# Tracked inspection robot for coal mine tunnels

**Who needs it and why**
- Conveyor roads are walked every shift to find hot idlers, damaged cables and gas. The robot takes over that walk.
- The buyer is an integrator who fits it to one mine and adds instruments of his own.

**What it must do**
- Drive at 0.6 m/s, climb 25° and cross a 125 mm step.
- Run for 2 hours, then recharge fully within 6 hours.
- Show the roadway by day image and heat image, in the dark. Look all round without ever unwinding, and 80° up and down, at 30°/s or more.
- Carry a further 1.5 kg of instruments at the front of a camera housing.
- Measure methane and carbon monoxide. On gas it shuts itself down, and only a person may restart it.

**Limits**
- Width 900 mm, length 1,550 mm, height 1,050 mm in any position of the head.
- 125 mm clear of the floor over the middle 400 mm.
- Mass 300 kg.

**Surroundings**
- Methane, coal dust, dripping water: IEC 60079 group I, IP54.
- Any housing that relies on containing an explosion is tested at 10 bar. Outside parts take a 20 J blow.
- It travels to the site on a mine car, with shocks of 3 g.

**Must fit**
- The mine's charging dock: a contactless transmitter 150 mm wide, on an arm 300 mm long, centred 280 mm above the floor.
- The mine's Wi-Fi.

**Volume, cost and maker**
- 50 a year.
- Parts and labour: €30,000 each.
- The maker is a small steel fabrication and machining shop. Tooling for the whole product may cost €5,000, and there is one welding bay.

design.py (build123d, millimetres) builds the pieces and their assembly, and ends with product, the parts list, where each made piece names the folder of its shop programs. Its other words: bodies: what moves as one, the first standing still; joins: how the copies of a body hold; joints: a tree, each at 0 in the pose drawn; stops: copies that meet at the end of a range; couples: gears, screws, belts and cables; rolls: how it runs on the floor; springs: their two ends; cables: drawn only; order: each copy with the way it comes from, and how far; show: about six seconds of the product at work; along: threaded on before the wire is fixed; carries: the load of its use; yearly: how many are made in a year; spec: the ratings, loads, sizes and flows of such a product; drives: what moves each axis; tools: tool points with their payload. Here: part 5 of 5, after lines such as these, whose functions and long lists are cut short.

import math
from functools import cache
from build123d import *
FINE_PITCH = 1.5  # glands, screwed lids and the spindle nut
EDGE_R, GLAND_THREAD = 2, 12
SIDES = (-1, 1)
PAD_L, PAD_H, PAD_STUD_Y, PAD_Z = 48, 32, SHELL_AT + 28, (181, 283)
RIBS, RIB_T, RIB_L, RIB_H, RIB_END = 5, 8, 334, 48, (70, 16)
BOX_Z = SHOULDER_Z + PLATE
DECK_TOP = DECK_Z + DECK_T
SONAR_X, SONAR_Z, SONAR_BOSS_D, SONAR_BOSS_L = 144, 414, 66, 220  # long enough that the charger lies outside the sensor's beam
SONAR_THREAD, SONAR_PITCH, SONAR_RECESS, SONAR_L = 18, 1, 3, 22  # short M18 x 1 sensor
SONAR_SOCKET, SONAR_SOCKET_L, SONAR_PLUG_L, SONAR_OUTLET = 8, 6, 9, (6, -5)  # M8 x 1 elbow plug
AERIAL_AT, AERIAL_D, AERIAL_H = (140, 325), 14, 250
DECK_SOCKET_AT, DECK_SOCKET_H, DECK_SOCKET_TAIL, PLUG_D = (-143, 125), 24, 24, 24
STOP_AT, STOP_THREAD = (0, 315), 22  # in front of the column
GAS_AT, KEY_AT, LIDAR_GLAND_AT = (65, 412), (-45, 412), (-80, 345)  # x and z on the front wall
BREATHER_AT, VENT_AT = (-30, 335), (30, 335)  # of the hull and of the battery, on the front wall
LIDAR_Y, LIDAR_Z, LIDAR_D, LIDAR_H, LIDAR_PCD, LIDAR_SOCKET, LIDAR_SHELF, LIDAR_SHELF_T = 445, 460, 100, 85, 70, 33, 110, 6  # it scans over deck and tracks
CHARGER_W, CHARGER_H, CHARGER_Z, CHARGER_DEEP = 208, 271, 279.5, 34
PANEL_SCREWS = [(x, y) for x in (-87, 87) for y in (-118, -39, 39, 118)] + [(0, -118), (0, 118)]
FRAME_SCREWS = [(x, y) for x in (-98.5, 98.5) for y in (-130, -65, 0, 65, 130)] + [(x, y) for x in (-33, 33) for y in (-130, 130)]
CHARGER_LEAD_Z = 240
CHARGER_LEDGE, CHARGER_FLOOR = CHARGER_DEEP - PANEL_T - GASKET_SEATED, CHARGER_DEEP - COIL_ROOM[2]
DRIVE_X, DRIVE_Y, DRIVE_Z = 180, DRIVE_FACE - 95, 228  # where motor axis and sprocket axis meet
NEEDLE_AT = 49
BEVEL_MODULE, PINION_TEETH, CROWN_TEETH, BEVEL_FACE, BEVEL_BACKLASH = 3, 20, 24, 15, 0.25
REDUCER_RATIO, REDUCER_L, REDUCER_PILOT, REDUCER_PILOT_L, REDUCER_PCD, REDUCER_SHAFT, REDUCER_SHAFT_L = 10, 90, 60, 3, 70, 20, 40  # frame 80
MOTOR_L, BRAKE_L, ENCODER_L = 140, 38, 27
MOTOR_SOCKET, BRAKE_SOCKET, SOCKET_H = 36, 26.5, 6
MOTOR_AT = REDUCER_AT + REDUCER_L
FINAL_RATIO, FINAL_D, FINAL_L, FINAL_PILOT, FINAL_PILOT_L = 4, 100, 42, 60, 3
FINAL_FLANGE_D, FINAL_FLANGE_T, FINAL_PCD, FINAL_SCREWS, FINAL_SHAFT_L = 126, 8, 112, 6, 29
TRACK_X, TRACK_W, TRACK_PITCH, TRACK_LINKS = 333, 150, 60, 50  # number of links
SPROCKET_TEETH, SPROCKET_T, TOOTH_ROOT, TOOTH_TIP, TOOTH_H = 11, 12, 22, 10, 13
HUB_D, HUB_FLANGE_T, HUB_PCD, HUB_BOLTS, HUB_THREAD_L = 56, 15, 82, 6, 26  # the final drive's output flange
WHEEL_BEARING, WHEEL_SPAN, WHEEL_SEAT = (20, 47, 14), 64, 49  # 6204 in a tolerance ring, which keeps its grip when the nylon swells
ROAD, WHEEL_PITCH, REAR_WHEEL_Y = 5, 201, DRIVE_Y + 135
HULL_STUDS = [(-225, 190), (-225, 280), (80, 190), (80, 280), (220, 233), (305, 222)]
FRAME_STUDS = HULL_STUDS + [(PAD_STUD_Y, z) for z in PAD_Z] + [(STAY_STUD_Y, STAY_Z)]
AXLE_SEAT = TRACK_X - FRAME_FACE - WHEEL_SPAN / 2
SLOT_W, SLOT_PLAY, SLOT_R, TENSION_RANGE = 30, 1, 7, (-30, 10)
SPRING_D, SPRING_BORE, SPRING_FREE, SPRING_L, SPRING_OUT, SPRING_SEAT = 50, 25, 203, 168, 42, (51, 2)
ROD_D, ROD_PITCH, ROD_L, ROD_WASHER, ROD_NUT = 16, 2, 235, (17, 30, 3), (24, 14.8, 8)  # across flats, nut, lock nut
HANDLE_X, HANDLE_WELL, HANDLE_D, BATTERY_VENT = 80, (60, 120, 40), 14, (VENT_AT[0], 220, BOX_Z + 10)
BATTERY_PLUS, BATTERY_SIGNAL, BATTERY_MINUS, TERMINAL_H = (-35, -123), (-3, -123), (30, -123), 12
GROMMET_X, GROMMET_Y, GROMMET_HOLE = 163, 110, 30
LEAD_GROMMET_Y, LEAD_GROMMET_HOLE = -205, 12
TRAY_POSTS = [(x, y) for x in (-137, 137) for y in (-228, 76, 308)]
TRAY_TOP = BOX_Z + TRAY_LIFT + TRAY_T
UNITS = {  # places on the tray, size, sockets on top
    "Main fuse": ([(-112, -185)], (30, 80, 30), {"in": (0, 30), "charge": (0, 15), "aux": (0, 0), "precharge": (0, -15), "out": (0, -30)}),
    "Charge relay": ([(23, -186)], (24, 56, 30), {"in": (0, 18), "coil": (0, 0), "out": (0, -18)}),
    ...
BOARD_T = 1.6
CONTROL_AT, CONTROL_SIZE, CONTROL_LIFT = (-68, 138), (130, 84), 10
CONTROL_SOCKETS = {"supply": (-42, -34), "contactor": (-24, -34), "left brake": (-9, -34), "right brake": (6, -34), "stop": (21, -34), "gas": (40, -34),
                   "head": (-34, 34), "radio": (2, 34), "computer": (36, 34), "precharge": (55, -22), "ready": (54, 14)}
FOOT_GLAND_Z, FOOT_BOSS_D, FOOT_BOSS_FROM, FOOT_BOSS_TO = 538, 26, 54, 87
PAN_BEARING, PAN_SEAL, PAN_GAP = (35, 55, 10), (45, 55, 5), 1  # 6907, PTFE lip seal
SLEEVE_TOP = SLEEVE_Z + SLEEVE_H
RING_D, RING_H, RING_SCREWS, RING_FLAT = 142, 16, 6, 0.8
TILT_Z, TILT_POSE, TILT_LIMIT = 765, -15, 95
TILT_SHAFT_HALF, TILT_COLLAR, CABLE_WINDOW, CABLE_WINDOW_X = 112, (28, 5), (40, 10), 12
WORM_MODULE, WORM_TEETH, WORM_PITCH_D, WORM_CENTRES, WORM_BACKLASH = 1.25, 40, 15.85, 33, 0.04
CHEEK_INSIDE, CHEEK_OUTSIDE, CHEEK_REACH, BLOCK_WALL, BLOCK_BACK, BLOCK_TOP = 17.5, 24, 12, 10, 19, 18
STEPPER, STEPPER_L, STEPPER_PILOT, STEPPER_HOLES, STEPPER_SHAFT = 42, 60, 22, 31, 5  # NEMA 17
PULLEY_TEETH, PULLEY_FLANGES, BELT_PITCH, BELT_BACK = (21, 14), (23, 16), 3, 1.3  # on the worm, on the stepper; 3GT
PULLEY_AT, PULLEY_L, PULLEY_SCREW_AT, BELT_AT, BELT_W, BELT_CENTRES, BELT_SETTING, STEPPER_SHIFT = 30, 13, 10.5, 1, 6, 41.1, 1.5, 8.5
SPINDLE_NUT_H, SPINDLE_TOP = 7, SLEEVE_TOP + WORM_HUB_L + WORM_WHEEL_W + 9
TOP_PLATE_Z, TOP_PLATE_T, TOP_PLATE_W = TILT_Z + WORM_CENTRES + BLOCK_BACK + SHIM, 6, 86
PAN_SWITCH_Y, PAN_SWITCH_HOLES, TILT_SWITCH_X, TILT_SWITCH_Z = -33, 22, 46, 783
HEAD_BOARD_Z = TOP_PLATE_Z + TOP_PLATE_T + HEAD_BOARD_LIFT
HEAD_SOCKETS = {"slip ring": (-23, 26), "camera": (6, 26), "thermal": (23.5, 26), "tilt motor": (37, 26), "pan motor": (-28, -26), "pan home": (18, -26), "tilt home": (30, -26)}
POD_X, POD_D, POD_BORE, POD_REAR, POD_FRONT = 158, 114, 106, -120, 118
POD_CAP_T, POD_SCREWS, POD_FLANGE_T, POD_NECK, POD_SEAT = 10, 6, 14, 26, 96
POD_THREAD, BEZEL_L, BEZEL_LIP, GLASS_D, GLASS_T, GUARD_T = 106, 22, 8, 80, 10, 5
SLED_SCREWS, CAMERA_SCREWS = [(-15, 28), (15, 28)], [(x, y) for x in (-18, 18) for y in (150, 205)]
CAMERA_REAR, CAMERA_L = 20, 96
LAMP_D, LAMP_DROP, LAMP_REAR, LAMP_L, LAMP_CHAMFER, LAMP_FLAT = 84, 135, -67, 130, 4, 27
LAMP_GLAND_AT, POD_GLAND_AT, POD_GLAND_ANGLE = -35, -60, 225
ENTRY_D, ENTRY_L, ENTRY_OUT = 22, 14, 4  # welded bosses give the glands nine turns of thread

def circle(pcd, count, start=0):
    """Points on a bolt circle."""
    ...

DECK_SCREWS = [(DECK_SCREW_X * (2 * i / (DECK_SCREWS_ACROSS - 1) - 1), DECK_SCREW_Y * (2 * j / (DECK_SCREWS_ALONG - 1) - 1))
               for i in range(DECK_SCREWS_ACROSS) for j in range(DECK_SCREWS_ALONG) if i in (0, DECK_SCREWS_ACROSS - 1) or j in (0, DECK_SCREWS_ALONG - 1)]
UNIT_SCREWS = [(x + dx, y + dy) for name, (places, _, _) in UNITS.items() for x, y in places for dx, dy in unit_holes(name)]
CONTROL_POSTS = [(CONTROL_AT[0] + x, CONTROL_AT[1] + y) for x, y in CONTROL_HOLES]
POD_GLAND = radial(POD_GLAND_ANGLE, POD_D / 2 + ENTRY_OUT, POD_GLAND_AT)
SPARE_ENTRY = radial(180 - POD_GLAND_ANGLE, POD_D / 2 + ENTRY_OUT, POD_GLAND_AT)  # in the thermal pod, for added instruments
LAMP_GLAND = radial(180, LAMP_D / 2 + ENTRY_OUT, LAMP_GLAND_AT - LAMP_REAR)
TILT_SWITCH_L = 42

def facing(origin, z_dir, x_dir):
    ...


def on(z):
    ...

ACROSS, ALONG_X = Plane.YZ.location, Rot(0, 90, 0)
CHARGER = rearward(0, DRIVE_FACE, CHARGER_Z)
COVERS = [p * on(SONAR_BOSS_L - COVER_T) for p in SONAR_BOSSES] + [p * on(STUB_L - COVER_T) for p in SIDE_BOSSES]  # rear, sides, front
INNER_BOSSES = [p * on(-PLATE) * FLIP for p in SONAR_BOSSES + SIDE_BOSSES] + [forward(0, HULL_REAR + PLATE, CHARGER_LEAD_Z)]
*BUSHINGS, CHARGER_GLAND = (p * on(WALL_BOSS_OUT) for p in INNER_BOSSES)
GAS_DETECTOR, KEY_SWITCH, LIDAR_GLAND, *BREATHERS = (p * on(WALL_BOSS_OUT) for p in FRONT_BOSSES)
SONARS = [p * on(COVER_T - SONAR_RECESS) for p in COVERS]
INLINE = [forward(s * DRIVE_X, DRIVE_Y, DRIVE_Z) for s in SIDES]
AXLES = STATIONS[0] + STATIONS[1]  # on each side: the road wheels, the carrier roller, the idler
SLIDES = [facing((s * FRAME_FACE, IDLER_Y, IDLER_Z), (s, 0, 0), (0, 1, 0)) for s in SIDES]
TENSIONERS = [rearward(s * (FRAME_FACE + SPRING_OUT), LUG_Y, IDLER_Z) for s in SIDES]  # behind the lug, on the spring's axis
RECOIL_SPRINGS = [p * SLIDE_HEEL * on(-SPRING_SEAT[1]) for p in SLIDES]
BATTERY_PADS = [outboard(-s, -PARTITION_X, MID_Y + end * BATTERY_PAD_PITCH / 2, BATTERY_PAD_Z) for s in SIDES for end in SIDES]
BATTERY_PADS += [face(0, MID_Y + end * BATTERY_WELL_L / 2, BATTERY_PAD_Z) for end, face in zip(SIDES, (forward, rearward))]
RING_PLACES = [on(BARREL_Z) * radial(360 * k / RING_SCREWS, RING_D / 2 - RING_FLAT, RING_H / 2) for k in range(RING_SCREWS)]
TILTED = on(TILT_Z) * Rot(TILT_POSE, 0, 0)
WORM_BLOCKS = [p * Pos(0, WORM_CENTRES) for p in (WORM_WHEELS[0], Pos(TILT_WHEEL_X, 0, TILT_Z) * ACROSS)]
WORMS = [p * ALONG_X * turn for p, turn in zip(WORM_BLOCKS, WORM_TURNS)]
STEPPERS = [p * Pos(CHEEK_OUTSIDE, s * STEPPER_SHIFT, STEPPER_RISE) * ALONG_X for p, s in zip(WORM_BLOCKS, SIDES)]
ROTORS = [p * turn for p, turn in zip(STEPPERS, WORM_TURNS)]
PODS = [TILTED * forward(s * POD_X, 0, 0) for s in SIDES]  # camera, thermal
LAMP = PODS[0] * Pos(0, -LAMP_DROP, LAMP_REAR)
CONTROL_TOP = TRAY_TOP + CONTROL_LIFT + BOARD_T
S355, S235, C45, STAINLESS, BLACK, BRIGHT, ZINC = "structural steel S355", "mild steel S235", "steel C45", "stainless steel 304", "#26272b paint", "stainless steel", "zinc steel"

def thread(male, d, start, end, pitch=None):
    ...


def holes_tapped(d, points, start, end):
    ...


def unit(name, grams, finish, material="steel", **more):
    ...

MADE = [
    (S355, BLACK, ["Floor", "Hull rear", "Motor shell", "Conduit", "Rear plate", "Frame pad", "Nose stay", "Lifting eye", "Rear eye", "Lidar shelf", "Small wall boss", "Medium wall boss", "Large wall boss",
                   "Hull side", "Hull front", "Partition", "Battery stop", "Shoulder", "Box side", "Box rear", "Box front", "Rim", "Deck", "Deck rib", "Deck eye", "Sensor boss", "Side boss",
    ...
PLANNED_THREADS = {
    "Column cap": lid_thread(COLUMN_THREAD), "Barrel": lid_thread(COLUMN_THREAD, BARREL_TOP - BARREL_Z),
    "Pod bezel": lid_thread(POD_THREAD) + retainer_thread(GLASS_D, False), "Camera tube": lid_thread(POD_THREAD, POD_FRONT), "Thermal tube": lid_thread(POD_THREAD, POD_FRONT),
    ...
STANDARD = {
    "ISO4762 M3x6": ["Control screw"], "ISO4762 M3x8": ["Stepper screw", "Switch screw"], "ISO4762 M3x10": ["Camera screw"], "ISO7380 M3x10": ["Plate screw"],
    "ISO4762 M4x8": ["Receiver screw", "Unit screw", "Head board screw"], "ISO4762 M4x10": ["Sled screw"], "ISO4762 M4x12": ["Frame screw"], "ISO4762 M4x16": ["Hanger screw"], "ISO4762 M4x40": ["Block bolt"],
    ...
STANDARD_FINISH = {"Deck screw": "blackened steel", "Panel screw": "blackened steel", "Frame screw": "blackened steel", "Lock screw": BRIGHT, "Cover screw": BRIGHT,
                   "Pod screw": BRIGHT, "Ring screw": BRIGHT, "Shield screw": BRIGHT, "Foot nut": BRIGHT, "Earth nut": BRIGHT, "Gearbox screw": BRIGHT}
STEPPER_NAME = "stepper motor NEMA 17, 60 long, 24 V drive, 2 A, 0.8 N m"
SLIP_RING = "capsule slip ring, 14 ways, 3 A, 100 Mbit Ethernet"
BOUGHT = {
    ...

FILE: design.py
    "Main fuse": unit("fuse holder with 80 A 80 V fuse, and branch fuses of 10, 10 and 3 A", 140, "black plastic", "PA6"),
    "Charge relay": unit("two-pole DC relay, normally open, 80 V 16 A, 12 V coil, with auxiliary contact", 90, "black plastic", "PA6"),
    "Trip relay": unit("intrinsically safe safety relay 12 V 1 W, self-holding, with monitored manual start and force-guided contacts", 180, "yellow plastic", "PA6"),
    "Contactor": unit("sealed DC contactor 100 A 80 V, 24 V coil", 380, "black plastic", "PA6"),
    "Converter": unit("DC-DC converter 48 V to 24 V, 240 W", 350, "aluminium", "aluminium"),
    "Precharge": unit("precharge relay with 22 ohm 25 W resistor, 24 V coil", 90, "black plastic", "PA6"),
    "Chopper": unit("brake chopper, clamps at 59 V, with 3.3 ohm resistor, 1 kW for a minute", 450, "aluminium", "aluminium"),
    "Servo drive": unit("servo drive 48 V, 30 A, 60 A peak, CANopen, with ready contact", 480, "#30343c paint", "aluminium"),
    "Barrier": unit("intrinsic safety barrier with six sensor inputs, RS485, 24 V 3 W", 220, "#3c78c8 plastic", "PA6"),
    "Radio": unit("Wi-Fi radio with 4-port Ethernet switch and PoE, 24 V 8 W", 380, "grey paint", "aluminium"),
    "Computer": unit("fanless industrial computer with IMU, 24 V 20 W", 1200, "aluminium", "aluminium"),
    "Charging receiver": unit("wireless charging receiver for encapsulation Ex ma, 58 V 8 A out, with enable input, thermal fuse and blocking diodes", 1300, "black plastic", "PA6"),
    "Potting": unit("polyurethane potting resin, flame-retardant", 620, "black plastic", "TPU"),
    "Fill plug": unit("domed blanking plug M12 x 1.5", 70, BLACK, threads=[thread(True, 12, 0, -9, FINE_PITCH)]),
    "Spare plug": unit("flameproof stopping plug Ex d I, M12 x 1.5", 27, BRIGHT, STAINLESS, threads=[thread(True, 12, 0, -GLAND_THREAD, FINE_PITCH)]),
    "Breather": unit("flameproof sintered breather Ex d I and IIC, M12 x 1.5", 50, BRIGHT, STAINLESS, threads=[thread(True, 12, 0, -GLAND_THREAD, FINE_PITCH)]),
    "Ultrasonic sensor": unit("ultrasonic sensor M18 x 1, beam 12 degrees each way, with M8 socket, intrinsically safe, 12 V 0.3 W", 35, "dark grey plastic", "brass",
                              threads=[thread(True, SONAR_THREAD, 0, SONAR_SOCKET_L - SONAR_L, SONAR_PITCH), thread(True, SONAR_SOCKET, -SONAR_L, SONAR_SOCKET_L - SONAR_L, SONAR_PITCH)]),
    "Sensor plug": unit("elbow plug M8 x 1, 3 poles", 6, "black plastic", "PA6", threads=[thread(False, SONAR_SOCKET, SONAR_SOCKET_L - 1, 0, SONAR_PITCH)]),
    "Aerial": unit("flameproof Wi-Fi aerial, M16 x 1.5", 130, "black plastic", "PA6", threads=[thread(True, 16, 0, -10)]),
    "Stop button": unit("flameproof latching emergency stop button 24 V 4 A, M22 x 1.5", 160, "red plastic", "PA6", threads=[thread(True, STOP_THREAD, 0, -12)]),
    "Key switch": unit("flameproof key switch, off, on and spring-return start, 60 V 2 A, M22 x 1.5", 150, BRIGHT, STAINLESS, threads=[thread(True, STOP_THREAD, 0, -12)]),
    "Gas detector": unit("flameproof methane and CO sensor Ex d I, with sintered flame trap, isolated RS485 and two trip contacts, open at rest, intrinsically safe supply 12 V 1 W, M22 x 1.5",
                         260, BRIGHT, STAINLESS, threads=[thread(True, STOP_THREAD, 0, -12)]),
    "Lidar": unit("flameproof lidar sensor, PoE 24 V 8 W", 1800, "dark grey paint", threads=holes_tapped(6, circle(LIDAR_PCD, 4, 45), 0, 11)),
    "Stepper": unit(STEPPER_NAME, 380, "black paint", threads=holes_tapped(3, [(x * STEPPER_HOLES / 2, y * STEPPER_HOLES / 2) for x in SIDES for y in SIDES], 0, -6)),
    "Stepper rotor": unit(STEPPER_NAME, 120, "steel"),
    **{name: unit(f"3GT timing pulley, {teeth} teeth, bore 5", grams, "aluminium", "aluminium", threads=[thread(False, 3, (0, 6.5, PULLEY_SCREW_AT), (0, 2.5, PULLEY_SCREW_AT))])
       for name, teeth, grams in zip(("Worm pulley", "Stepper pulley"), PULLEY_TEETH, (7, 5))},
    "Belt": unit("3GT timing belt 135 x 6", 2, "black rubber", "rubber"),
    "Slip ring": unit(SLIP_RING, 14, "black plastic", "PC"), "Slip ring rotor": unit(SLIP_RING, 8, "brass", "PC"),
    "Pan switch": unit("reflective optical sensor 5 V", 6, "black plastic", "PC"),
    "Tilt switch": unit("optical barrel sensor M5, 5 V", 8, BRIGHT, STAINLESS, threads=[thread(True, 5, 0, TOP_PLATE_Z + TOP_PLATE_T - TILT_SWITCH_Z)]),
    "Zoom camera": unit("2 MP 30x zoom network camera module, 24 V 6 W", 330, "black paint", "aluminium", threads=holes_tapped(3, CAMERA_SCREWS, 0, 6)),
    "Thermal camera": unit("384 x 288 thermal network camera module, 24 V 3 W", 260, "black paint", "aluminium", threads=holes_tapped(3, CAMERA_SCREWS, 0, 6)),
    "Lamp module": unit("LED spot lamp module with heat post, 24 V 10 W", 380, "aluminium", "aluminium", threads=[thread(True, 6, 0, -8)]),
    "Camera window": unit("toughened glass disc 80 x 10", 125, "clear", "glass"), "Lamp window": unit("toughened glass disc 58 x 10", 66, "clear", "glass"),
    "Thermal window": unit("germanium window 80 x 10", 268, "#2b2b33 plastic", "glass"),
}
PIECES = {name: {"folder": name.lower().replace(" ", "_"), "material": material, "finish": finish, **({"threads": PLANNED_THREADS[name]} if name in PLANNED_THREADS else {})}
          for material, finish, names in MADE for name in names}
PIECES |= {name: {"bought": size, **({"finish": STANDARD_FINISH[name]} if name in STANDARD_FINISH else {})} for size, names in STANDARD.items() for name in names} | BOUGHT


def copies(*pieces, lot=0):
    """Names of copies. A piece is a name or (name, copies in a lot); a lot is a side, a wheel, a worm drive or a pod, counted from 0."""
    counted = [piece if isinstance(piece, tuple) else (piece, 1) for piece in pieces]
    return [f"{name}-{lot * count + k + 1}" for name, count in counted for k in range(count)]


def one(piece, lot=0):
    return f"{piece}-{lot + 1}"


def where(place, *point):
    return [round(v, 3) for v in (place * Pos(*point or (0, 0, 0))).position]


def way(place, *direction):
    return [round(v, 6) for v in (place * Pos(*direction or (0, 0, 1))).position - place.position]


def hinge(name, base, place, moves=None, **more):
    return {"name": name, "type": "hinge", "on": base, "moves": moves or name, "at": where(place), "axis": way(place), **more}


def put(names, direction=None, travel=60, **more):
    return {"put": [names] if isinstance(names, str) else names, **({"from": list(direction), "travel": travel} if direction else {}), **more}


def built_aside(name, steps, direction, travel):
    return [{"group": name, "steps": steps}, put("@" + name, direction, travel)]


def joined(kind, first, *others):
    return [[first, other, kind] for other in others]


UP, DOWN, FRONT, REAR, LEFT, RIGHT = (0, 0, 1), (0, 0, -1), (0, 1, 0), (0, -1, 0), (-1, 0, 0), (1, 0, 0)
HANDS = ("left", "right")
bodies, joints, couples, stops, springs, drives = {"hull": ["Floor-1"]}, [], [], [], [], []

# Every screw goes in with medium threadlocker, which also seals the threads that pass a wall: glands, bushings, switches, plugs and hub set screws. The screwed lids get anti-seize paste.

# ================================================================ hull: MAG welds, drawn-arc studs
BOSS_WALLS = ["Box rear-1", "Box rear-1", "Box side-1", "Box side-2", "Box front-1", "Box front-1", "Hull rear-1"]
WALL_BOSSES, SENSOR_TUBES = copies(("Medium wall boss", len(BOSS_WALLS))), copies(("Sensor boss", 2), ("Side boss", 4))
joins = [
    *joined("weld", "Floor-1", "Hull rear-1", "Hull front-1", *copies(("Hull side", 2))),
    *joined("weld", "Shoulder-1", "Hull rear-1", "Hull front-1", "Box rear-1", "Box front-1", *copies(("Hull side", 2), ("Box side", 2))),
    *joined("weld", "Rim-1", "Box rear-1", "Box front-1", *copies(("Box side", 2))),
    *joined("weld", "Hull rear-1", *copies(("Motor shell", 2), "Conduit")), *joined("weld", "Rear plate-1", *copies(("Motor shell", 2), "Conduit", ("Frame pad", 4), ("Rear eye", 2))),
    *joined("weld", "Hull front-1", *copies(("Nose stay", 2))), *[[wall, boss, "weld"] for wall, boss in zip(BOSS_WALLS, WALL_BOSSES)],
    *[[wall, tube, "weld"] for wall, tube in zip(BOSS_WALLS, SENSOR_TUBES)],
    *joined("weld", "Box front-1", "Lidar shelf-1", *copies(("Lifting eye", 2), ("Large wall boss", 2), ("Small wall boss", 3))),
    *joined("weld", "Deck-1", *copies(("Deck rib", RIBS), ("Deck eye", 4), ("Foot stud", 4))), *joined("weld", "Box side-1", "Earth stud-1"),
    *joined("glue", "Floor-1", "Battery mat-1"), *joined("glue", "Charger box-1", "Potting-1"),
    *[join for n, stop in enumerate(copies(("Battery stop", 2))) for join in joined("weld", stop, "Floor-1", *copies(("Partition", 2))) + joined("glue", stop, one("Battery pad", 4 + n))],
    *[join for k in range(len(SIDES)) for join in joined("glue", one("Partition", k), *copies(("Battery pad", 2), lot=k))],
]
order = [
    put("Floor-1"), put("Hull rear-1", REAR), put(WALL_BOSSES[-1], FRONT, 20), put("Hull side-1", LEFT), put("Hull side-2", RIGHT), put("Hull front-1", FRONT), put(copies(("Partition", 2)), UP, 150),
    put(copies(("Battery stop", 2)), UP, 150), put("Shoulder-1", UP),
    put(copies(("Box side", 2)), UP, 200), put("Box rear-1", REAR), put("Box front-1", FRONT),
    *[put(boss, way(place), 20) for boss, place in zip(WALL_BOSSES[:-1], INNER_BOSSES)], put(copies(("Large wall boss", 2), ("Small wall boss", 3)), FRONT, 20),
    put(copies(("Lifting eye", 2)), FRONT), put("Rim-1", UP),
    put(copies(("Sensor boss", 2)), REAR),
    *built_aside("drive carrier", [put("Rear plate-1"), put(copies(("Rear eye", 2), ("Frame pad", 4)), FRONT), put(copies(("Motor shell", 2), "Conduit"), FRONT)], REAR, 60),
    put(["Lidar shelf-1", *copies(("Side boss", 2), lot=1), *copies(("Nose stay", 2))], FRONT), put("Frame pad-5", LEFT), put("Frame pad-6", RIGHT),
    *[put(copies("Side boss", ("Frame stud", len(FRAME_STUDS)), lot=k), (side, 0, 0), 80) for k, side in enumerate(SIDES)],
    put("Earth stud-1", LEFT), put("Earth nut-1", LEFT), put("Large gland-1", path=[[0, 25, 0], [0, 0, 300]]), *[put(one("Bushing", n), way(place), 40) for n, place in enumerate(BUSHINGS)],
    *built_aside("charger", [
        put("Charger box-1"), put("Charging receiver-1", REAR), put(copies(("Receiver screw", 4)), REAR), put("Panel gasket-1", REAR), put("Charger panel-1", REAR), put("Charger frame-1", REAR),
        put(copies(("Panel screw", len(PANEL_SCREWS)), ("Frame screw", len(FRAME_SCREWS))), REAR), put("Potting-1", in_place="poured"), put("Fill plug-1", UP, 20),
    ], REAR, 60),
    put(copies(("Charger bolt", 4)), FRONT),
]

# ================================================================ drives and running gear
for k, (side, hand) in enumerate(zip(SIDES, HANDS)):
    out, inward = (side, 0, 0), (-side, 0, 0)
    drive, crown, pinion, rotor, slide, nut = (f"{hand} {word}" for word in ("drive", "crown", "pinion", "rotor", "tension", "tension nut"))
    own = lambda *pieces: copies(*pieces, lot=k)
    cones, cups, cap_screws = own("Inner bearing cone", "Shaft bearing cone"), own("Inner bearing cup", "Shaft bearing cup"), own(("Cap screw", 8))
    studs, nose_pad = own(("Frame stud", len(FRAME_STUDS))), one("Frame pad", 2 * len(PAD_Z) + k)
    axles, wheels = own(("Wheel axle", ROAD)), own(("Road wheel", ROAD + 1), "Idler")
    frame, block, track = own("Track frame", "Idler block", "Track")
    bodies[drive] = own("Final drive output", "Sprocket", ("Sprocket bolt", HUB_BOLTS), "Hub washer", "Shaft bolt")
    bodies[crown] = cones + own("Output shaft", "Crown gear", ("Crown key", 2), "Sun key", "Final drive input")
    bodies[pinion] = own("Pinion", "Pinion key", "Pinion screw", "Reducer output")
    bodies[rotor] = own("Motor rotor", "Motor key", "Reducer input")
    bodies[slide] = own("Idler slide", "Tension screw", "Idler block", "Idler axle", "Idler screw")
    bodies[nut] = own("Tension nut", "Tension lock nut", "Tension washer")
    let_out = 360 * TENSION_RANGE[1] / ROD_PITCH
    travel_axis = facing((side * TRACK_X, DRIVE_Y, DRIVE_Z), LEFT, FRONT)  # a positive turn drives forward
    joints += [
        hinge(drive, "hull", travel_axis), hinge(crown, "hull", travel_axis * on(side * (TRACK_X - DRIVE_X))),
        hinge(pinion, "hull", INLINE[k] * on(NEEDLE_AT + 10)), hinge(rotor, "hull", INLINE[k] * on(MOTOR_AT + MOTOR_L / 2)),
        # The spring holds the nuts against the lug, and they set the track's tension. A blow on the idler lifts them off it.
        {"name": slide, "type": "slide", "on": "hull", "moves": slide, "at": where(SLIDES[k]), "axis": list(FRONT), "range": list(TENSION_RANGE), "after": {nut: let_out}},
        {"name": nut, "type": "screw", "on": slide, "moves": nut, "at": where(TENSIONERS[k]), "axis": list(REAR), "pitch": ROD_PITCH, "range": [0, let_out], "holds_by": own("Tension nut", "Tension screw")},
    ]
    couples += [
        {"follows": crown, "drive": drive, "ratio": FINAL_RATIO, "between": own("Final drive input", "Final drive output"), "unit": True},
        {"follows": pinion, "drive": crown, "ratio": -side * CROWN_TEETH / PINION_TEETH, "between": own("Pinion", "Crown gear")},
        {"follows": rotor, "drive": pinion, "ratio": REDUCER_RATIO, "between": own("Reducer input", "Reducer output"), "unit": True},
    ]
    stops += [{"joint": slide, "at": end, "between": [block, frame]} for end in TENSION_RANGE]
    springs.append({"copy": one("Recoil spring", k), "from": ["hull", where(RECOIL_SPRINGS[k], 0, 0, SPRING_L)], "to": [slide, where(RECOIL_SPRINGS[k])]})
    drives.append({"joint": drive, "by": own("Drive motor", "Motor rotor"), "rated": 135, "peak": 200, "speed": 375, "brake": True})
    joins += [
        *joined("weld", one("Hull side", k), "Hull rear-1", "Hull front-1", *studs[:len(HULL_STUDS)]),
        *[[pad, stud, "weld"] for pad, stud in zip([*own(("Frame pad", 2)), nose_pad], studs[len(HULL_STUDS):])], [one("Nose stay", k), nose_pad, "weld"],
        *joined("weld", one("Partition", k), "Floor-1", "Shoulder-1", "Hull rear-1", "Hull front-1"),
        *joined("weld", one("Box side", k), "Box rear-1", "Box front-1"),
        *joined("weld", frame, *own("Tension lug", "Roller axle")),
        *joined("press", one("Output shaft", k), *cones), *joined("press", one("Outer cap", k), *own("Shaft seal", ("Cap pin", 2))),
        *joined("press", one("Pinion carrier", k), one("Needle bearing", k)),
        *joined("press", one("Gearbox housing", k), *cups),
    ]
    order += built_aside(f"{hand} motor unit", [
        put(own("Reducer case", "Reducer output", "Reducer input")), put(own("Pinion key"), UP),
        *built_aside(f"{hand} carrier", [put(own("Pinion carrier")), put(own("Needle bearing"), FRONT), put(own("Needle spacer"), FRONT), put(own("Carrier screw"), UP)], REAR, 60),
        put(own(("Reducer screw", 4)), REAR),
        put(own("Pinion"), REAR, 80), put(own("Pinion screw"), REAR), put(one("Carrier seal", 2 * k), REAR, 80), put(one("Carrier seal", 2 * k + 1), FRONT, 160),
        *built_aside(f"{hand} motor", [put(own("Drive motor", "Motor rotor", "Motor brake", "Motor encoder")), put(own("Motor key"), UP)], FRONT, 60), put(own(("Motor screw", 4)), FRONT, 220),
    ], REAR, 430)
    order += built_aside(f"{hand} gearbox", [
        put(own("Gearbox housing")), put(own("Crown gear"), path=[[side * 27, 0, 0], [0, 130, 0]]),
        *built_aside(f"{hand} shaft", [put(own("Output shaft")), *[put(key, direction) for key, direction in zip(own(("Crown key", 2)), (DOWN, UP))]], out, 150),
        put([cones[0], cups[0]], inward), put([cones[1], cups[1]], out, 130),
        put(one("Bearing shim", 2 * k), inward), put(one("Bearing shim", 2 * k + 1), out, 120), put(one("Cap seal", 2 * k), inward), put(own("Inner cap"), inward), put(cap_screws[:4], inward),
        put(one("Cap seal", 2 * k + 1), out, 110), *built_aside(f"{hand} outer cap", [put(own("Outer cap")), put(own(("Cap pin", 2)), inward)], out, 110), put(cap_screws[4:], out),
        put(own("Shaft seal"), out, 90), put(own("Sun key"), UP, 20), put(own("Grease plug"), inward, 20),
    ], REAR, 120)
    order += [put(own(("Gearbox screw", 4)), REAR, 140), put(own("Final drive case", "Final drive input", "Final drive output"), out), put(own(("Final drive screw", FINAL_SCREWS)), out, 90)]
    frame_steps = [put(frame), put(own("Tension lug", "Roller axle"), out), put(axles, out),
                   put([one("Axle washer", len(AXLES) + k * ROAD + n) for n in range(ROAD)], inward), put(own(("Axle bolt", ROAD)), inward),
                   *built_aside(f"{hand} recoil", [put(own("Idler slide")), put(own("Tension screw"), REAR, 30), put(own("Recoil spring"), REAR, 240)], FRONT, 360),
                   *[put(name, REAR) for name in own("Tension washer", "Tension nut", "Tension lock nut")], put(own("Idler axle"), out), put(block, inward), put(own("Idler screw"), inward)]
    idler_steps = []  # the idler covers the nut of the nose stay, so it follows the frame
    for n, (wheel, label) in enumerate(zip(wheels, [f"road wheel {n + 1}" for n in range(ROAD)] + ["roller", "idler"])):
        lot, name = k * len(wheels) + n, f"{hand} {label}"
        inner, outer, rings = (copies((piece, 2), lot=lot) for piece in ("Wheel bearing inner", "Wheel bearing outer", "Tolerance ring"))
        seal, cover = copies("Wheel seal", "Wheel cover", lot=lot)
        bodies[name] = [wheel, *outer, *rings, seal, cover]
        if label == "idler":
            bodies[slide] += inner + copies("Wheel spacer", "Axle washer", "Wheel screw", lot=lot)
        joints.append(hinge(name, slide if label == "idler" else "hull", facing(where(AXLES[lot], 0, 0, AXLE_SEAT + WHEEL_SPAN / 2), LEFT, FRONT)))
        couples.append({"follows": name, "drive": drive, "between": [wheel, one("Sprocket", k)], "belt": track})
        joins += joined("press", wheel, *rings, seal, cover) + [[ring, bearing, "press"] for ring, bearing in zip(rings, outer)]
        steps = idler_steps if label == "idler" else frame_steps
        steps += built_aside(name, [put(wheel), put(rings[0], inward), put(rings[1], out), put([inner[0], outer[0]], inward),
                                    put(one("Wheel spacer", lot), out, 100), put([inner[1], outer[1]], out), put(seal, inward)], out, 120)
        steps += [put(one("Axle washer", lot), out), put(one("Wheel screw", lot), out), put(cover, out)]
    order += built_aside(f"{hand} track frame", frame_steps, out, 60) + [put(own((piece, len(FRAME_STUDS))), out, 140) for piece in ("Frame washer", "Frame nut")] + idler_steps
    order += [put(own("Sprocket"), out), put(own(("Sprocket bolt", HUB_BOLTS)), out)]
    order += [put(own("Hub washer"), out), put(own("Shaft bolt"), out), put(track, in_place="wound")]  # an endless track, levered on over the slack idler


# ================================================================ battery, electronics, sensors, deck
def sensor_steps(n):
    """The steps that fit an ultrasonic sensor: at the rear (0, 1), the sides (2, 3) or the front (4, 5)."""
    cover, seal = copies("Sensor cover", "Sensor cover seal", lot=n) if n < 2 else copies("Side cover", "Side cover seal", lot=n - 2)
    out, inward = way(COVERS[n]), way(COVERS[n], 0, 0, -1)
    steps = [put(cover), put(one("Ultrasonic sensor", n), out, 30), put(seal, inward, 30), put(one("Sensor plug", n), inward, 20)]
    return [*built_aside(f"sensor {n + 1}", steps, out, 45), put(one("Cover screw", n), UP, 15)]


order += [
    put(copies(("Grommet", 2)), UP, 200), put("Battery mat-1", UP, 340), *[put(one("Battery pad", n), way(place), 30) for n, place in enumerate(BATTERY_PADS)],
    put("Battery-1", UP, 340), put(copies(("Battery strip", 2)), UP, 200), put(copies(("Strip screw", 4), ("Tray standoff", len(TRAY_POSTS))), UP, 200),
    *built_aside("electronics tray", [
        put("Tray-1"), put(["Tray grommet-1", "Lead grommet-1"], UP), put([name for piece, (places, _, _) in UNITS.items() for name in copies((piece, len(places)))], UP), put(copies(("Unit screw", len(UNIT_SCREWS))), UP, 90),
        put(copies(("Control standoff", len(CONTROL_POSTS))), UP), put("Control board-1", UP), put(copies(("Control screw", len(CONTROL_POSTS))), UP),
    ], UP, 180),
    put(copies(("Tray screw", len(TRAY_POSTS))), UP, 180),
    *[step for n in range(len(SONARS)) for step in sensor_steps(n)],
    put(["Gas detector-1", "Key switch-1", "Small gland-1", *copies(("Breather", 2))], FRONT, 40), put("Lidar-1", FRONT, 140), put(copies(("Lidar screw", 4)), DOWN, 40), put("Deck seal-1", UP),
    *built_aside("deck", [put("Deck-1"), put(copies(("Deck rib", RIBS)), DOWN), put(copies(("Deck eye", 4), ("Foot stud", 4)), UP), put(["Aerial-1", "Stop button-1", "Deck socket-1"], UP)], UP, 70),
    put(copies(("Deck screw", len(DECK_SCREWS))), UP),
]


# ================================================================ head: TIG welds
def worm_drive(lot):
    """The steps that build a worm drive, for pan (0) or tilt (1)."""
    own, ahead, behind = lambda *pieces: copies(*pieces, lot=lot), way(WORM_BLOCKS[lot], 1, 0, 0), way(WORM_BLOCKS[lot], -1, 0, 0)
    inner, outer = own(("Worm bearing inner", 2)), own(("Worm bearing outer", 2))
    return [
        put(own("Worm block")), put(own("Worm"), ahead, 80), put([inner[0], outer[0]], behind), put([inner[1], outer[1]], ahead),
        *[put(nut, direction) for nut, direction in zip(own(("Worm nut", 2)), (behind, ahead))],
        put(own("Motor plate"), ahead), put(own(("Plate screw", 2)), ahead),
    ], [
        put(own("Stepper", "Stepper rotor"), behind), put(own(("Stepper screw", 4)), ahead), put(own("Worm pulley", "Stepper pulley"), ahead),
        put(own(("Pulley screw", 2)), way(WORMS[lot], 0, 1, 0), 20), put(own("Belt"), in_place="wound"),  # an endless belt, slipped on with the pulleys
    ]


AHEAD, BEHIND, ABOVE, BELOW = way(PODS[0]), way(PODS[0], 0, 0, -1), way(TILTED), way(TILTED, 0, 0, -1)
POD_PIECES = [("Camera tube-1", "Camera flange-1", "Camera cap-1", "Zoom camera-1", "Camera window-1"),
              ("Thermal tube-1", "Thermal flange-1", "Thermal cap-1", "Thermal camera-1", "Thermal window-1")]
LAMP_PIECES = copies("Lamp stem", "Lamp body", "Lamp module", "Lamp bezel", "Lamp seal", "Lamp window", "Lamp cushion", "Lamp retainer", ("Entry boss", 2)) + ["Small gland-2", "Small gland-3"]
TILT_RANGE = [s * TILT_LIMIT - TILT_POSE for s in SIDES]
bodies["turret"] = copies("Pan sleeve", ("Pan bearing outer", 2), "Pan seal", "Sleeve seal", "Slip ring rotor", "Barrel", "Joint ring", ("Ring screw", RING_SCREWS), ("Tilt boss", 2), ("Barrel lug", 2),
                          ("Tilt bearing outer", 2), ("Tilt seal", 2), "Column cap", "Column seal", "Lock screw", ("Worm block", 2), ("Worm bearing outer", 4), ("Motor plate", 2), ("Plate screw", 4),
                          ("Stepper", 2), ("Stepper screw", 8), ("Belt", 2), ("Block bolt", 2), "Pan switch", ("Switch screw", 2), ("Mesh shim", 4), "Top plate", ("Top screw", 4), ("Hanger screw", 4),
                          "Tilt switch", ("Head standoff", 4), "Head board", ("Head board screw", 4))
bodies["pods"] = copies("Tilt shaft", "Stop pin", ("Tilt bearing inner", 2), ("Pod hub", 2), ("Pod key", 2), ("Hub set screw", 2), ("Pod seal", 2), ("Pod screw", 2 * POD_SCREWS), ("Cap dowel", 2), ("Sled", 2),
                        ("Sled screw", 4), ("Camera screw", 8), ("Pod bezel", 2), ("Pod cushion", 2), ("Pod retainer", 2), "Window guard", ("Shield post", 6), ("Shield", 2), ("Shield screw", 4), "Spare plug") + LAMP_PIECES + ["Entry boss-3"]
bodies["pods"] += copies("Worm wheel", "Wheel key", "Wheel set screw", lot=1) + copies(("Spigot seal", 3))[1:] + copies(("Lock screw", 4))[1:] + [name for parts in POD_PIECES for name in parts]
joints += [hinge("pan", "hull", on(SLEEVE_TOP - PAN_BEARING[2]), "turret"), hinge("tilt", "turret", on(TILT_Z) * ACROSS, "pods", range=TILT_RANGE)]
# The controller works within 90 degrees either way. To home, it turns the driver down to 0.7 A and creeps onto the lower stop: 7 N m, or 370 N on the pin and 270 on the worm's bearing.
# Then it comes back to the switch. Below 400 rpm it lowers the current from 2 A toward 1.3, so that a stalled axis stays within 13 N m.
stops += [{"joint": "tilt", "at": end, "between": ["Stop pin-1", "Tilt boss-1"]} for end in TILT_RANGE]
for k, (axis, sense) in enumerate((("pan", -1), ("tilt", 1))):
    worm, rotor = f"{axis} worm", f"{axis} rotor"
    bodies[worm] = copies("Worm", ("Worm bearing inner", 2), ("Worm nut", 2), "Worm pulley", lot=k) + copies("Pulley screw", lot=2 * k)
    bodies[rotor] = copies("Stepper rotor", "Stepper pulley", lot=k) + copies("Pulley screw", lot=2 * k + 1)
    joints += [hinge(worm, "turret", WORMS[k]), hinge(rotor, "turret", ROTORS[k])]
    couples += [{"follows": worm, "drive": axis, "ratio": sense * WORM_TEETH, "between": copies("Worm", "Worm wheel", lot=k)},
                {"follows": rotor, "drive": worm, "between": copies("Stepper pulley", "Worm pulley", lot=k), "belt": one("Belt", k)}]
    # The worm runs in polyglycol worm gear grease, NLGI 1 (friction 0.1): 0.55 N m at 400 rpm x 60 x 0.40 = 13 N m, less 0.6 for the seals.
    # Its lead of 4.5 degrees locks itself, so there is no brake.
    drives.append({"joint": axis, "by": copies("Stepper", "Stepper rotor", lot=k), "rated": 10, "peak": 13, "speed": 40})
    joins += joined("press", one("Worm block", k), *copies(("Worm bearing outer", 2), lot=k))
joins += [
    *joined("weld", "Foot tube-1", "Foot flange-1", "Gland boss-1"), *joined("weld", "Barrel-1", *copies(("Tilt boss", 2), ("Barrel lug", 2))),
    *joined("weld", "Camera tube-1", "Lamp stem-1", "Entry boss-1"), *joined("weld", "Thermal tube-1", "Entry boss-3", "Shield post-5", "Shield post-6"), *joined("weld", "Lamp body-1", "Lamp stem-1", "Entry boss-2"), *joined("weld", "Pod bezel-2", "Window guard-1"),
    *joined("press", "Pan sleeve-1", *copies(("Pan bearing outer", 2), "Pan seal")), *joined("press", "Worm wheel-2", "Stop pin-1"),
    *[join for k in range(2) for join in joined("press", one("Tilt boss", k), *copies("Tilt bearing outer", "Tilt seal", lot=k))],
    *joined("glue", "Spindle-1", "Slip ring-1"),  # potted, as a flameproof bushing
    *joined("glue", "Pod bezel-1", "Camera window-1"), *joined("glue", "Pod bezel-2", "Thermal window-1"), *joined("glue", "Lamp bezel-1", "Lamp window-1"),  # cemented
]
order += [
    *built_aside("foot", [put("Foot flange-1"), put("Foot tube-1", UP), put("Gland boss-1", LEFT), put("Large gland-2", LEFT)], UP, 40), put(copies(("Foot nut", 4)), UP),
    *built_aside("spindle", [put("Spindle-1"), put("Spigot seal-1", DOWN), put(copies("Slip ring", "Slip ring rotor"), UP)], UP, 40), put(copies(("Spindle screw", 6)), UP),
    *built_aside("sleeve", [put("Pan sleeve-1"), put(copies("Pan bearing inner", "Pan bearing outer"), DOWN), put("Pan seal-1", DOWN),
                            put(copies("Pan bearing inner", "Pan bearing outer", lot=1), UP), put("Sleeve seal-1", UP)], UP, 110),
    put("Wheel key-1", FRONT), put("Worm wheel-1", UP), put("Spindle nut-1", UP), put("Wheel set screw-1", FRONT),
    *built_aside("pan worm drive", worm_drive(0)[0], FRONT, 60), put(copies(("Block bolt", 2)), UP), *worm_drive(0)[1],
    put("Pan switch-1", REAR), put(copies(("Switch screw", 2)), UP), put("Joint ring-1", UP, 140),
    *built_aside("barrel", [put("Barrel-1"), put("Tilt boss-1", LEFT), put("Tilt boss-2", RIGHT), put(copies(("Barrel lug", 2)), UP, 80)], UP, 140),
    *[put(one("Ring screw", n), way(place), 40) for n, place in enumerate(RING_PLACES)],
    {"group": "tilt wheel", "steps": [put("Worm wheel-2"), put("Stop pin-1", LEFT)]}, put("@tilt wheel", path=[[12, 0, 0], [0, 0, 150]]),
    *built_aside("tilt shaft", [put("Tilt shaft-1"), put("Wheel key-2", ABOVE)], RIGHT, 220), put("Wheel set screw-2", ABOVE, 120),
]
for k, (side, (tube, flange, _, _, pane)) in enumerate(zip(SIDES, POD_PIECES)):
    own, out = lambda *pieces: copies(*pieces, lot=k), (side, 0, 0)
    joins += joined("weld", tube, flange, *own("Pod hub", ("Shield post", 2))) + joined("press", flange, one("Cap dowel", k))
    steps = [put(tube), put(flange, BEHIND), put(own("Pod hub"), (-side, 0, 0)), put(own(("Shield post", 2)), ABOVE)]
    glazing = [put(own("Pod bezel"))]
    if tube == "Camera tube-1":
        steps += [put("Entry boss-1", way(PODS[0] * POD_GLAND), 20), put("Lamp stem-1", BELOW), put("Lamp body-1", BELOW), put("Entry boss-2", RIGHT, 20), put("Lamp module-1", AHEAD, 140),
                  put("Small gland-2", way(PODS[0] * POD_GLAND), 20), put("Small gland-3", RIGHT, 20),
                  *built_aside("lamp bezel", [put("Lamp bezel-1"), *[put(name, BEHIND) for name in copies("Lamp window", "Lamp cushion", "Lamp retainer", "Lamp seal")]], AHEAD, 40),
                  put("Lock screw-4", BELOW, 20)]
    else:
        steps += [put("Entry boss-3", way(PODS[1] * SPARE_ENTRY), 20), put(["Shield post-5", "Shield post-6"], BELOW), put("Spare plug-1", way(PODS[1] * SPARE_ENTRY), 20)]
        glazing += [put("Window guard-1", AHEAD)]
    glazing += [put(name, BEHIND) for name in (pane, *own("Pod cushion", "Pod retainer"), one("Spigot seal", k + 1))]
    steps += [put(own("Cap dowel"), BEHIND), *built_aside(f"{HANDS[k]} bezel", glazing, AHEAD, 40), put(one("Lock screw", k + 1), BELOW, 20)]
    order += [put(own("Tilt bearing inner", "Tilt bearing outer"), out, 70), put(own("Tilt seal"), out), put(own("Pod key"), BELOW, 20),
              *built_aside(f"{HANDS[k]} pod", steps, out, 60), put(own("Hub set screw"), ABOVE), put(own("Shield"), ABOVE), put(own(("Shield screw", 2)), ABOVE)]
# The camera leads are drawn through the shaft while barrel and pods are still open, and are plugged to each camera before it slides in.
order += [
    *built_aside("tilt worm drive", [*worm_drive(1)[0], *worm_drive(1)[1], put(copies(("Mesh shim", 4)), UP), put("Top plate-1", UP), put(copies(("Hanger screw", 4)), UP), put("Tilt switch-1", UP)], UP, 110),
    put(copies(("Top screw", 4)), UP, 80), put(copies(("Head standoff", 4)), UP, 80), put("Head board-1", UP), put(copies(("Head board screw", 4)), UP),
]
for k, (_, _, cap, camera, _) in enumerate(POD_PIECES):
    own = lambda *pieces: copies(*pieces, lot=k)
    order += built_aside(f"{HANDS[k]} camera", [put(cap), put(own("Pod seal"), AHEAD), put(own("Sled"), AHEAD), put(own(("Sled screw", 2)), AHEAD), put(camera, ABOVE),
                                                put(own(("Camera screw", 4)), BELOW)], BEHIND, 260) + [put(own(("Pod screw", POD_SCREWS)), BEHIND)]
order += [*built_aside("column cap", [put("Column cap-1"), put("Column seal-1", DOWN)], UP, 40), put("Lock screw-1", FRONT, 20), put("Head plug-1", UP, 30)]


def bent(d, corners, body):
    """Points along straight runs that are joined by bends of 3.6 cable diameters' radius."""
    corners = [Vector(*c) for c in corners]
    ways = [(b - a).normalized() for a, b in zip(corners, corners[1:])]
    points = [(corners[0], ways[0])]
    for corner, before, after in zip(corners[1:], ways, ways[1:]):
        reach = 3.6 * d * math.tan(math.radians(before.get_angle(after)) / 2)
        points += [(corner - before * reach, before), (corner + after * reach, after)]
    points.append((corners[-1], ways[-1]))
    points = [p for n, p in enumerate(points) if n == 0 or (p[0] - points[n - 1][0]).length > 0.5]
    return [[body, [round(v, 2) for v in point], [round(v, 4) for v in direction]] for point, direction in points]


def cable(d, *corners, colour="black", body="hull"):
    return {"d": d, "finish": f"{colour} rubber", "through": bent(d, corners, body)}


def over(point, z):
    return (point[0], point[1], z)


def arch(d, start, end, top, colour="black", body="hull"):
    return cable(d, start, over(start, top), over(end, top), end, colour=colour, body=body)


def looped(d, start, bight, end, top, colour="black"):
    """A lead to the deck. Its bight lets the deck be lifted 300 mm and the plug be reached."""
    return cable(d, start, *[over(point, top) for point in (start, *bight, end)], end, colour=colour)


def socket(name, key, lot=0, shift=0):
    places, (_, _, height), sockets = UNITS[name]
    return (places[lot][0] + sockets[key][0] + shift, places[lot][1] + sockets[key][1], TRAY_TOP + height + SOCKET_H)


def control(key):
    return (CONTROL_AT[0] + CONTROL_SOCKETS[key][0], CONTROL_AT[1] + CONTROL_SOCKETS[key][1], CONTROL_TOP + 2)


def head(key):
    return (*HEAD_SOCKETS[key], HEAD_BOARD_Z + BOARD_T + 2)


def terminal(place, shift=0):
    return (place[0] + shift, place[1], BOX_Z + TERMINAL_H)


def from_below(d, start, riser, end, top, colour):
    """From a motor's socket forward, up through the grommet and down onto its unit."""
    return cable(d, start, over(riser, start[2]), over(riser, top), over(end, top), end, colour=colour)


def from_front(d, tail, y, end):
    """From a fitting in the front wall straight back to y, across, and down onto its socket."""
    return cable(d, tail, (tail[0], y, tail[2]), over(end, tail[2]), end, colour="yellow")


def sensor_lead(sensor, bushing, end):
    """From the plug round a loop in the tube, which lets the cover come out 60 mm; then through the bushing and over the units to the barrier."""
    (outlet, level), reach, low, top = SONAR_OUTLET, 14.5, -19, SONAR_Z
    loop = [(outlet, 0, level), (reach - 1, 0, level), (reach - 1, reach, level - 2), (-reach, reach, low + 3), (-reach, 0, low), (0, 0, low)]
    inside = where(bushing, 0, 0, 22)
    riser = [inside, over(inside, top)] if inside[2] < top else [inside]
    return cable(2, *[where(sensor * on(-SONAR_L), *corner) for corner in loop], *riser, over(end, riser[-1][2]), end, colour="grey")


def to_head_board(d, corners, key, top=866, colour="black"):
    return cable(d, *corners, over(corners[-1], top), over(head(key), top), head(key), colour=colour, body="turret")


def pod_lead(k, key):
    """From the head board down the barrel, in a slack loop into the tilt shaft's window, along the shaft, and in a bight that lets the camera be drawn out."""
    side, riser = SIDES[k], (CABLE_WINDOW_X - 2 + SIDES[k] * 5, RISER_Y)
    fixed = bent(3.5, [head(key), over(head(key), 866), over(riser, 866), over(riser, 735)], "turret")
    moving = [where(TILTED, riser[0], 0, -24), where(TILTED, riser[0], 0, 0), where(PODS[k], side * 30, 0, 0), where(PODS[k], side * 30, 0, -90), where(PODS[k], 0, 0, -90), where(PODS[k], 0, 0, CAMERA_REAR - 3)]
    return {"d": 3.5, "finish": "blue rubber", "through": fixed + bent(3.5, moving, "pods")}


# Rails and what they feed
#   12 V standby, 3 W, intrinsically safe, from the pack ahead of its switch: through the key to the gas detector and the trip relay. So the detector watches while all else is dead.
#   The detector's contacts close only while it has power, is sound and reads clean air. The key's start position then pulls the trip relay in, which holds itself through the first contact.
#   One contact of that relay closes the remote loop of the battery's protection board; another feeds the charge relay, whose auxiliary contact enables the charging receiver.
#   Gas, a dead detector or the key drops it: the pack shuts off inside its case, the receiver is dead, and so is every rail, on the dock too. Only the key starts the robot again.
#   The protection board reports the charge to the computer by CAN. The pack's case is gas-tight, and its relief valve is piped to a breather of its own.
#   51.2 V, 80 A fuse, 10 mm2, from the battery: precharge resistor, then contactor, then both servo drives (25 A each, 38 A for seconds), with a brake chopper on their bus.
#   Three fused branches: 10 A to the converter, 10 A from the charge relay and the receiver (58 V 8 A), 3 A to the precharge relay.
#   24 V, 10 A, from the converter to the control board and its 6.3 A fuse; behind it 1.6 A each for computer, radio (lidar by PoE) and the head's board, cameras and lamp.
#   24 V safe, 2.5 A, fused 3.15: through the stop button and the gas detector's second contact. It feeds the coils of precharge and contactor, both brakes and, fused 2 A, both stepper drivers,
#   so a stop cuts all four drives and the brakes close. The brakes' feed also passes the ready contacts of both servo drives, so they close when a drive trips.
#   5 V, 0.1 A: a regulator on each board, for its controller, RS485 and the home switches.
#   Track motors and encoders: a power and an encoder cable each, to their servo drive; the drives hang on the computer's CAN.
#   These leads and the brake's are plugged to the motor unit behind the rear plate, and are drawn back through their grommet as it slides in.
#   Brakes, precharge and contactor: a MOSFET output each on the control board. Ultrasonic sensors: plug, bushing, barrier, then computer.
#   Head: 14 cores (24 V, 24 V safe, two returns, RS485, two Ethernet links) by deck socket and plug to the slip ring, and from it to the head board, whose two TMC5160 (3 A, set by SPI) drive the steppers.
#   Home switches go to the head board's inputs; the cameras and the lamp (MOSFET output, looped through the zoom camera) get their leads through the tilt shaft.
MOTOR_END, RISER_Y = MOTOR_AT + MOTOR_L + SOCKET_H, -TOP_PLATE_W / 2 - 4
SONAR_SOCKETS = [socket("Barrier", key, shift=5 * s) for key in ("rear", "sides", "front") for s in SIDES]
GAS_TAIL, KEY_TAIL = where(GAS_DETECTOR, 0, 0, -20), where(KEY_SWITCH, 0, 0, -34)
cables = [
    arch(7, terminal(BATTERY_PLUS), socket("Main fuse", "in"), 410, "red"),
    arch(7, socket("Main fuse", "out"), socket("Contactor", "in"), 429, "red"),
    arch(3, socket("Main fuse", "precharge"), socket("Precharge", "in"), 392, "red"),
    arch(3, socket("Precharge", "out"), socket("Contactor", "out"), 416, "red"),
    arch(4, socket("Main fuse", "aux"), socket("Converter", "plus"), 422, "red"),
    arch(4, terminal(BATTERY_MINUS), socket("Converter", "minus"), 402),
    arch(4, socket("Converter", "out"), control("supply"), 412, "red"),
    arch(3, socket("Contactor", "coil"), control("contactor"), 418, "yellow"),
    arch(3, socket("Precharge", "coil"), control("precharge"), 404, "yellow"),
    arch(4, socket("Servo drive", "chopper", 1, -5), socket("Chopper", "plus"), 412, "red"),
    arch(4, socket("Servo drive", "chopper", 1, 5), socket("Chopper", "minus"), 412),
    cable(6, where(CHARGER, 0, CHARGER_LEAD_Z - CHARGER_Z, CHARGER_FLOOR), (0, LEAD_GROMMET_Y, CHARGER_LEAD_Z), (0, LEAD_GROMMET_Y, 426), over(socket("Charge relay", "in"), 426),
          socket("Charge relay", "in"), colour="orange"),  # plus, minus and the enable pair
    arch(4, socket("Charge relay", "out", shift=-5), socket("Main fuse", "charge"), 420, "orange"),
    arch(4, socket("Charge relay", "out", shift=5), terminal(BATTERY_MINUS, -4), 394),
    arch(3, socket("Trip relay", "charge"), socket("Charge relay", "coil"), 404, "yellow"),
    arch(3, socket("Trip relay", "pack"), terminal(BATTERY_SIGNAL), 400, "yellow"),
    cable(8, BATTERY_VENT, (VENT_AT[0], 322, BATTERY_VENT[2]), (VENT_AT[0], 340, VENT_AT[1]), where(BREATHERS[1], 0, 0, -20), colour="grey"),  # the battery's vent hose
    arch(4, control("computer"), socket("Computer", "board"), 416, "grey"),
    arch(5, control("radio"), socket("Radio", "board"), 402, "blue"),
    arch(5, socket("Radio", "computer"), socket("Computer", "net"), 416, "blue"),
    arch(4, socket("Barrier", "bus"), socket("Computer", "barrier"), 428, "grey"),
    looped(4, (*STOP_AT, DECK_TOP - 34), [(-140, STOP_AT[1]), (-140, 0)], control("stop"), 424, "yellow"),
    from_front(4, GAS_TAIL, 322, control("gas")), from_front(3, GAS_TAIL, 326, socket("Trip relay", "gas")),
    from_front(3, KEY_TAIL, 305, terminal(BATTERY_SIGNAL, -3)), from_front(3, KEY_TAIL, 312, socket("Trip relay", "key")),
    arch(3, terminal(BATTERY_SIGNAL, 3), socket("Computer", "bus"), 408, "grey"),
    looped(4, (*AERIAL_AT, DECK_TOP - 20), [(AERIAL_AT[0], 0), (socket("Radio", "aerial")[0], 0)], socket("Radio", "aerial"), 422),
    cable(5, (-LIDAR_D / 2 - SOCKET_H, LIDAR_Y, LIDAR_Z + LIDAR_SOCKET), (LIDAR_GLAND_AT[0], LIDAR_Y, LIDAR_Z + LIDAR_SOCKET), (LIDAR_GLAND_AT[0], LIDAR_Y, LIDAR_GLAND_AT[1]),
          (LIDAR_GLAND_AT[0], 335, LIDAR_GLAND_AT[1]), (LIDAR_GLAND_AT[0], 335, 420), over(socket("Radio", "lidar"), 420), socket("Radio", "lidar"), colour="blue"),
    *[sensor_lead(*run) for run in zip(SONARS, BUSHINGS, SONAR_SOCKETS)],
    looped(7, (*DECK_SOCKET_AT, DECK_TOP - DECK_SOCKET_TAIL), [(DECK_SOCKET_AT[0], -70), (-90, -70)], control("head"), 398),
    cable(7, (DECK_SOCKET_AT[0], DECK_SOCKET_AT[1] - PLUG_D, FOOT_GLAND_Z), (DECK_SOCKET_AT[0], 0, FOOT_GLAND_Z), (0, 0, FOOT_GLAND_Z), (0, 0, SPINDLE_TOP - 36)),
    to_head_board(3.5, [(0, 0, SPINDLE_TOP + 8), (0, 0, 720), (-14, RISER_Y, 720)], "slip ring"),
    to_head_board(3, [where(STEPPERS[0], 0, -6, -STEPPER_L), where(STEPPERS[0], 0, -6, -STEPPER_L - 17), (-24, RISER_Y, where(STEPPERS[0])[2])], "pan motor", 860),
    to_head_board(3, [where(STEPPERS[1], -4, 0, -STEPPER_L), where(STEPPERS[1], -4, 0, RISER_Y - CHEEK_OUTSIDE)], "tilt motor", 860),
    to_head_board(2.5, [(0, PAN_SWITCH_Y - 8, SLEEVE_TOP + 7), (-3, -52, SLEEVE_TOP + 7)], "pan home", 852, "grey"),
    to_head_board(2.5, [(TILT_SWITCH_X, 0, TILT_SWITCH_Z + TILT_SWITCH_L)], "tilt home", 852, "grey"),
    pod_lead(0, "camera"), pod_lead(1, "thermal"),
    cable(3.5, where(PODS[0], -7, -7, CAMERA_REAR - 3), where(PODS[0], -7, -7, POD_GLAND_AT), where(PODS[0] * POD_GLAND, 0, 0, 44), where(LAMP * LAMP_GLAND, 0, 0, 34),
          where(LAMP * LAMP_GLAND, 0, 0, 13 - LAMP_D / 2 - ENTRY_OUT), body="pods"),
]
for k, (side, hand) in enumerate(zip(SIDES, HANDS)):
    cables += [
        arch(7, socket("Contactor", "out", shift=4 * side), socket("Servo drive", "plus", k), 428, "red"),
        arch(7, terminal(BATTERY_MINUS, 10 * side), socket("Servo drive", "minus", k), 412),
        arch(4, socket("Computer", "bus", shift=5 * side), socket("Servo drive", "bus", k), 420, "grey"),
        arch(3, socket("Servo drive", "ready", k), control("ready"), 400, "yellow"),
        from_below(10, where(INLINE[k], 0, MOTOR_SOCKET + 0.5, MOTOR_END), (side * GROMMET_X, GROMMET_Y - 6), socket("Servo drive", "motor", k), 418, "orange"),
        from_below(3.5, where(INLINE[k], 0, BRAKE_SOCKET, MOTOR_END + BRAKE_L), (side * (GROMMET_X + 4), GROMMET_Y + 3), control(f"{hand} brake"), 408, "yellow"),
        from_below(5, where(INLINE[k], 0, 0, MOTOR_END + BRAKE_L + ENCODER_L), (side * (GROMMET_X - 3), GROMMET_Y + 6), socket("Servo drive", "encoder", k), 426, "green"),
    ]

PATROL = 360 * 600 / (SPROCKET_TEETH * TRACK_PITCH)  # turn of the sprockets for 600 mm
product = {
    "name": "Tracked mine tunnel inspection robot",
    "yearly": 50,
    "pieces": PIECES,
    "bodies": bodies,
    "joins": joins,
    "joints": joints,
    "stops": stops,
    "couples": couples,
    "springs": springs,
    "drives": drives,
    "tools": [{"on": "Thermal tube-1", "at": where(PODS[1], 0, 0, POD_FRONT + BEZEL_L), "payload_kg": 1.5}],  # it grips nothing: this is the allowance for further instruments on a pod
    "rolls": {"along": list(FRONT), "wheels": []},
    "carries": [{"on": ["Deck-1"], "newtons": 500}],
    "cables": cables,
    "order": order,
    "show": [
        {"move": {"roll": 600, "left drive": PATROL, "right drive": PATROL, "tilt": -TILT_POSE}, "seconds": 2},
        {"light": True, "move": {"pan": 80, "tilt": -45}, "seconds": 1.5},
        {"move": {"pan": -110, "tilt": 70}, "seconds": 2},
        {"move": {"roll": 1200, "left drive": 2 * PATROL, "right drive": 2 * PATROL, "pan": 0, "tilt": 0}, "seconds": 2},
    ],
    "spec": {
        "grams": 300000,
        "volts": 51.2, "ip": 54, "run_hours": 2,
        "loads": [{"joint": drive["joint"], "newton_metres": drive["rated"]} for drive in drives],
    },
}
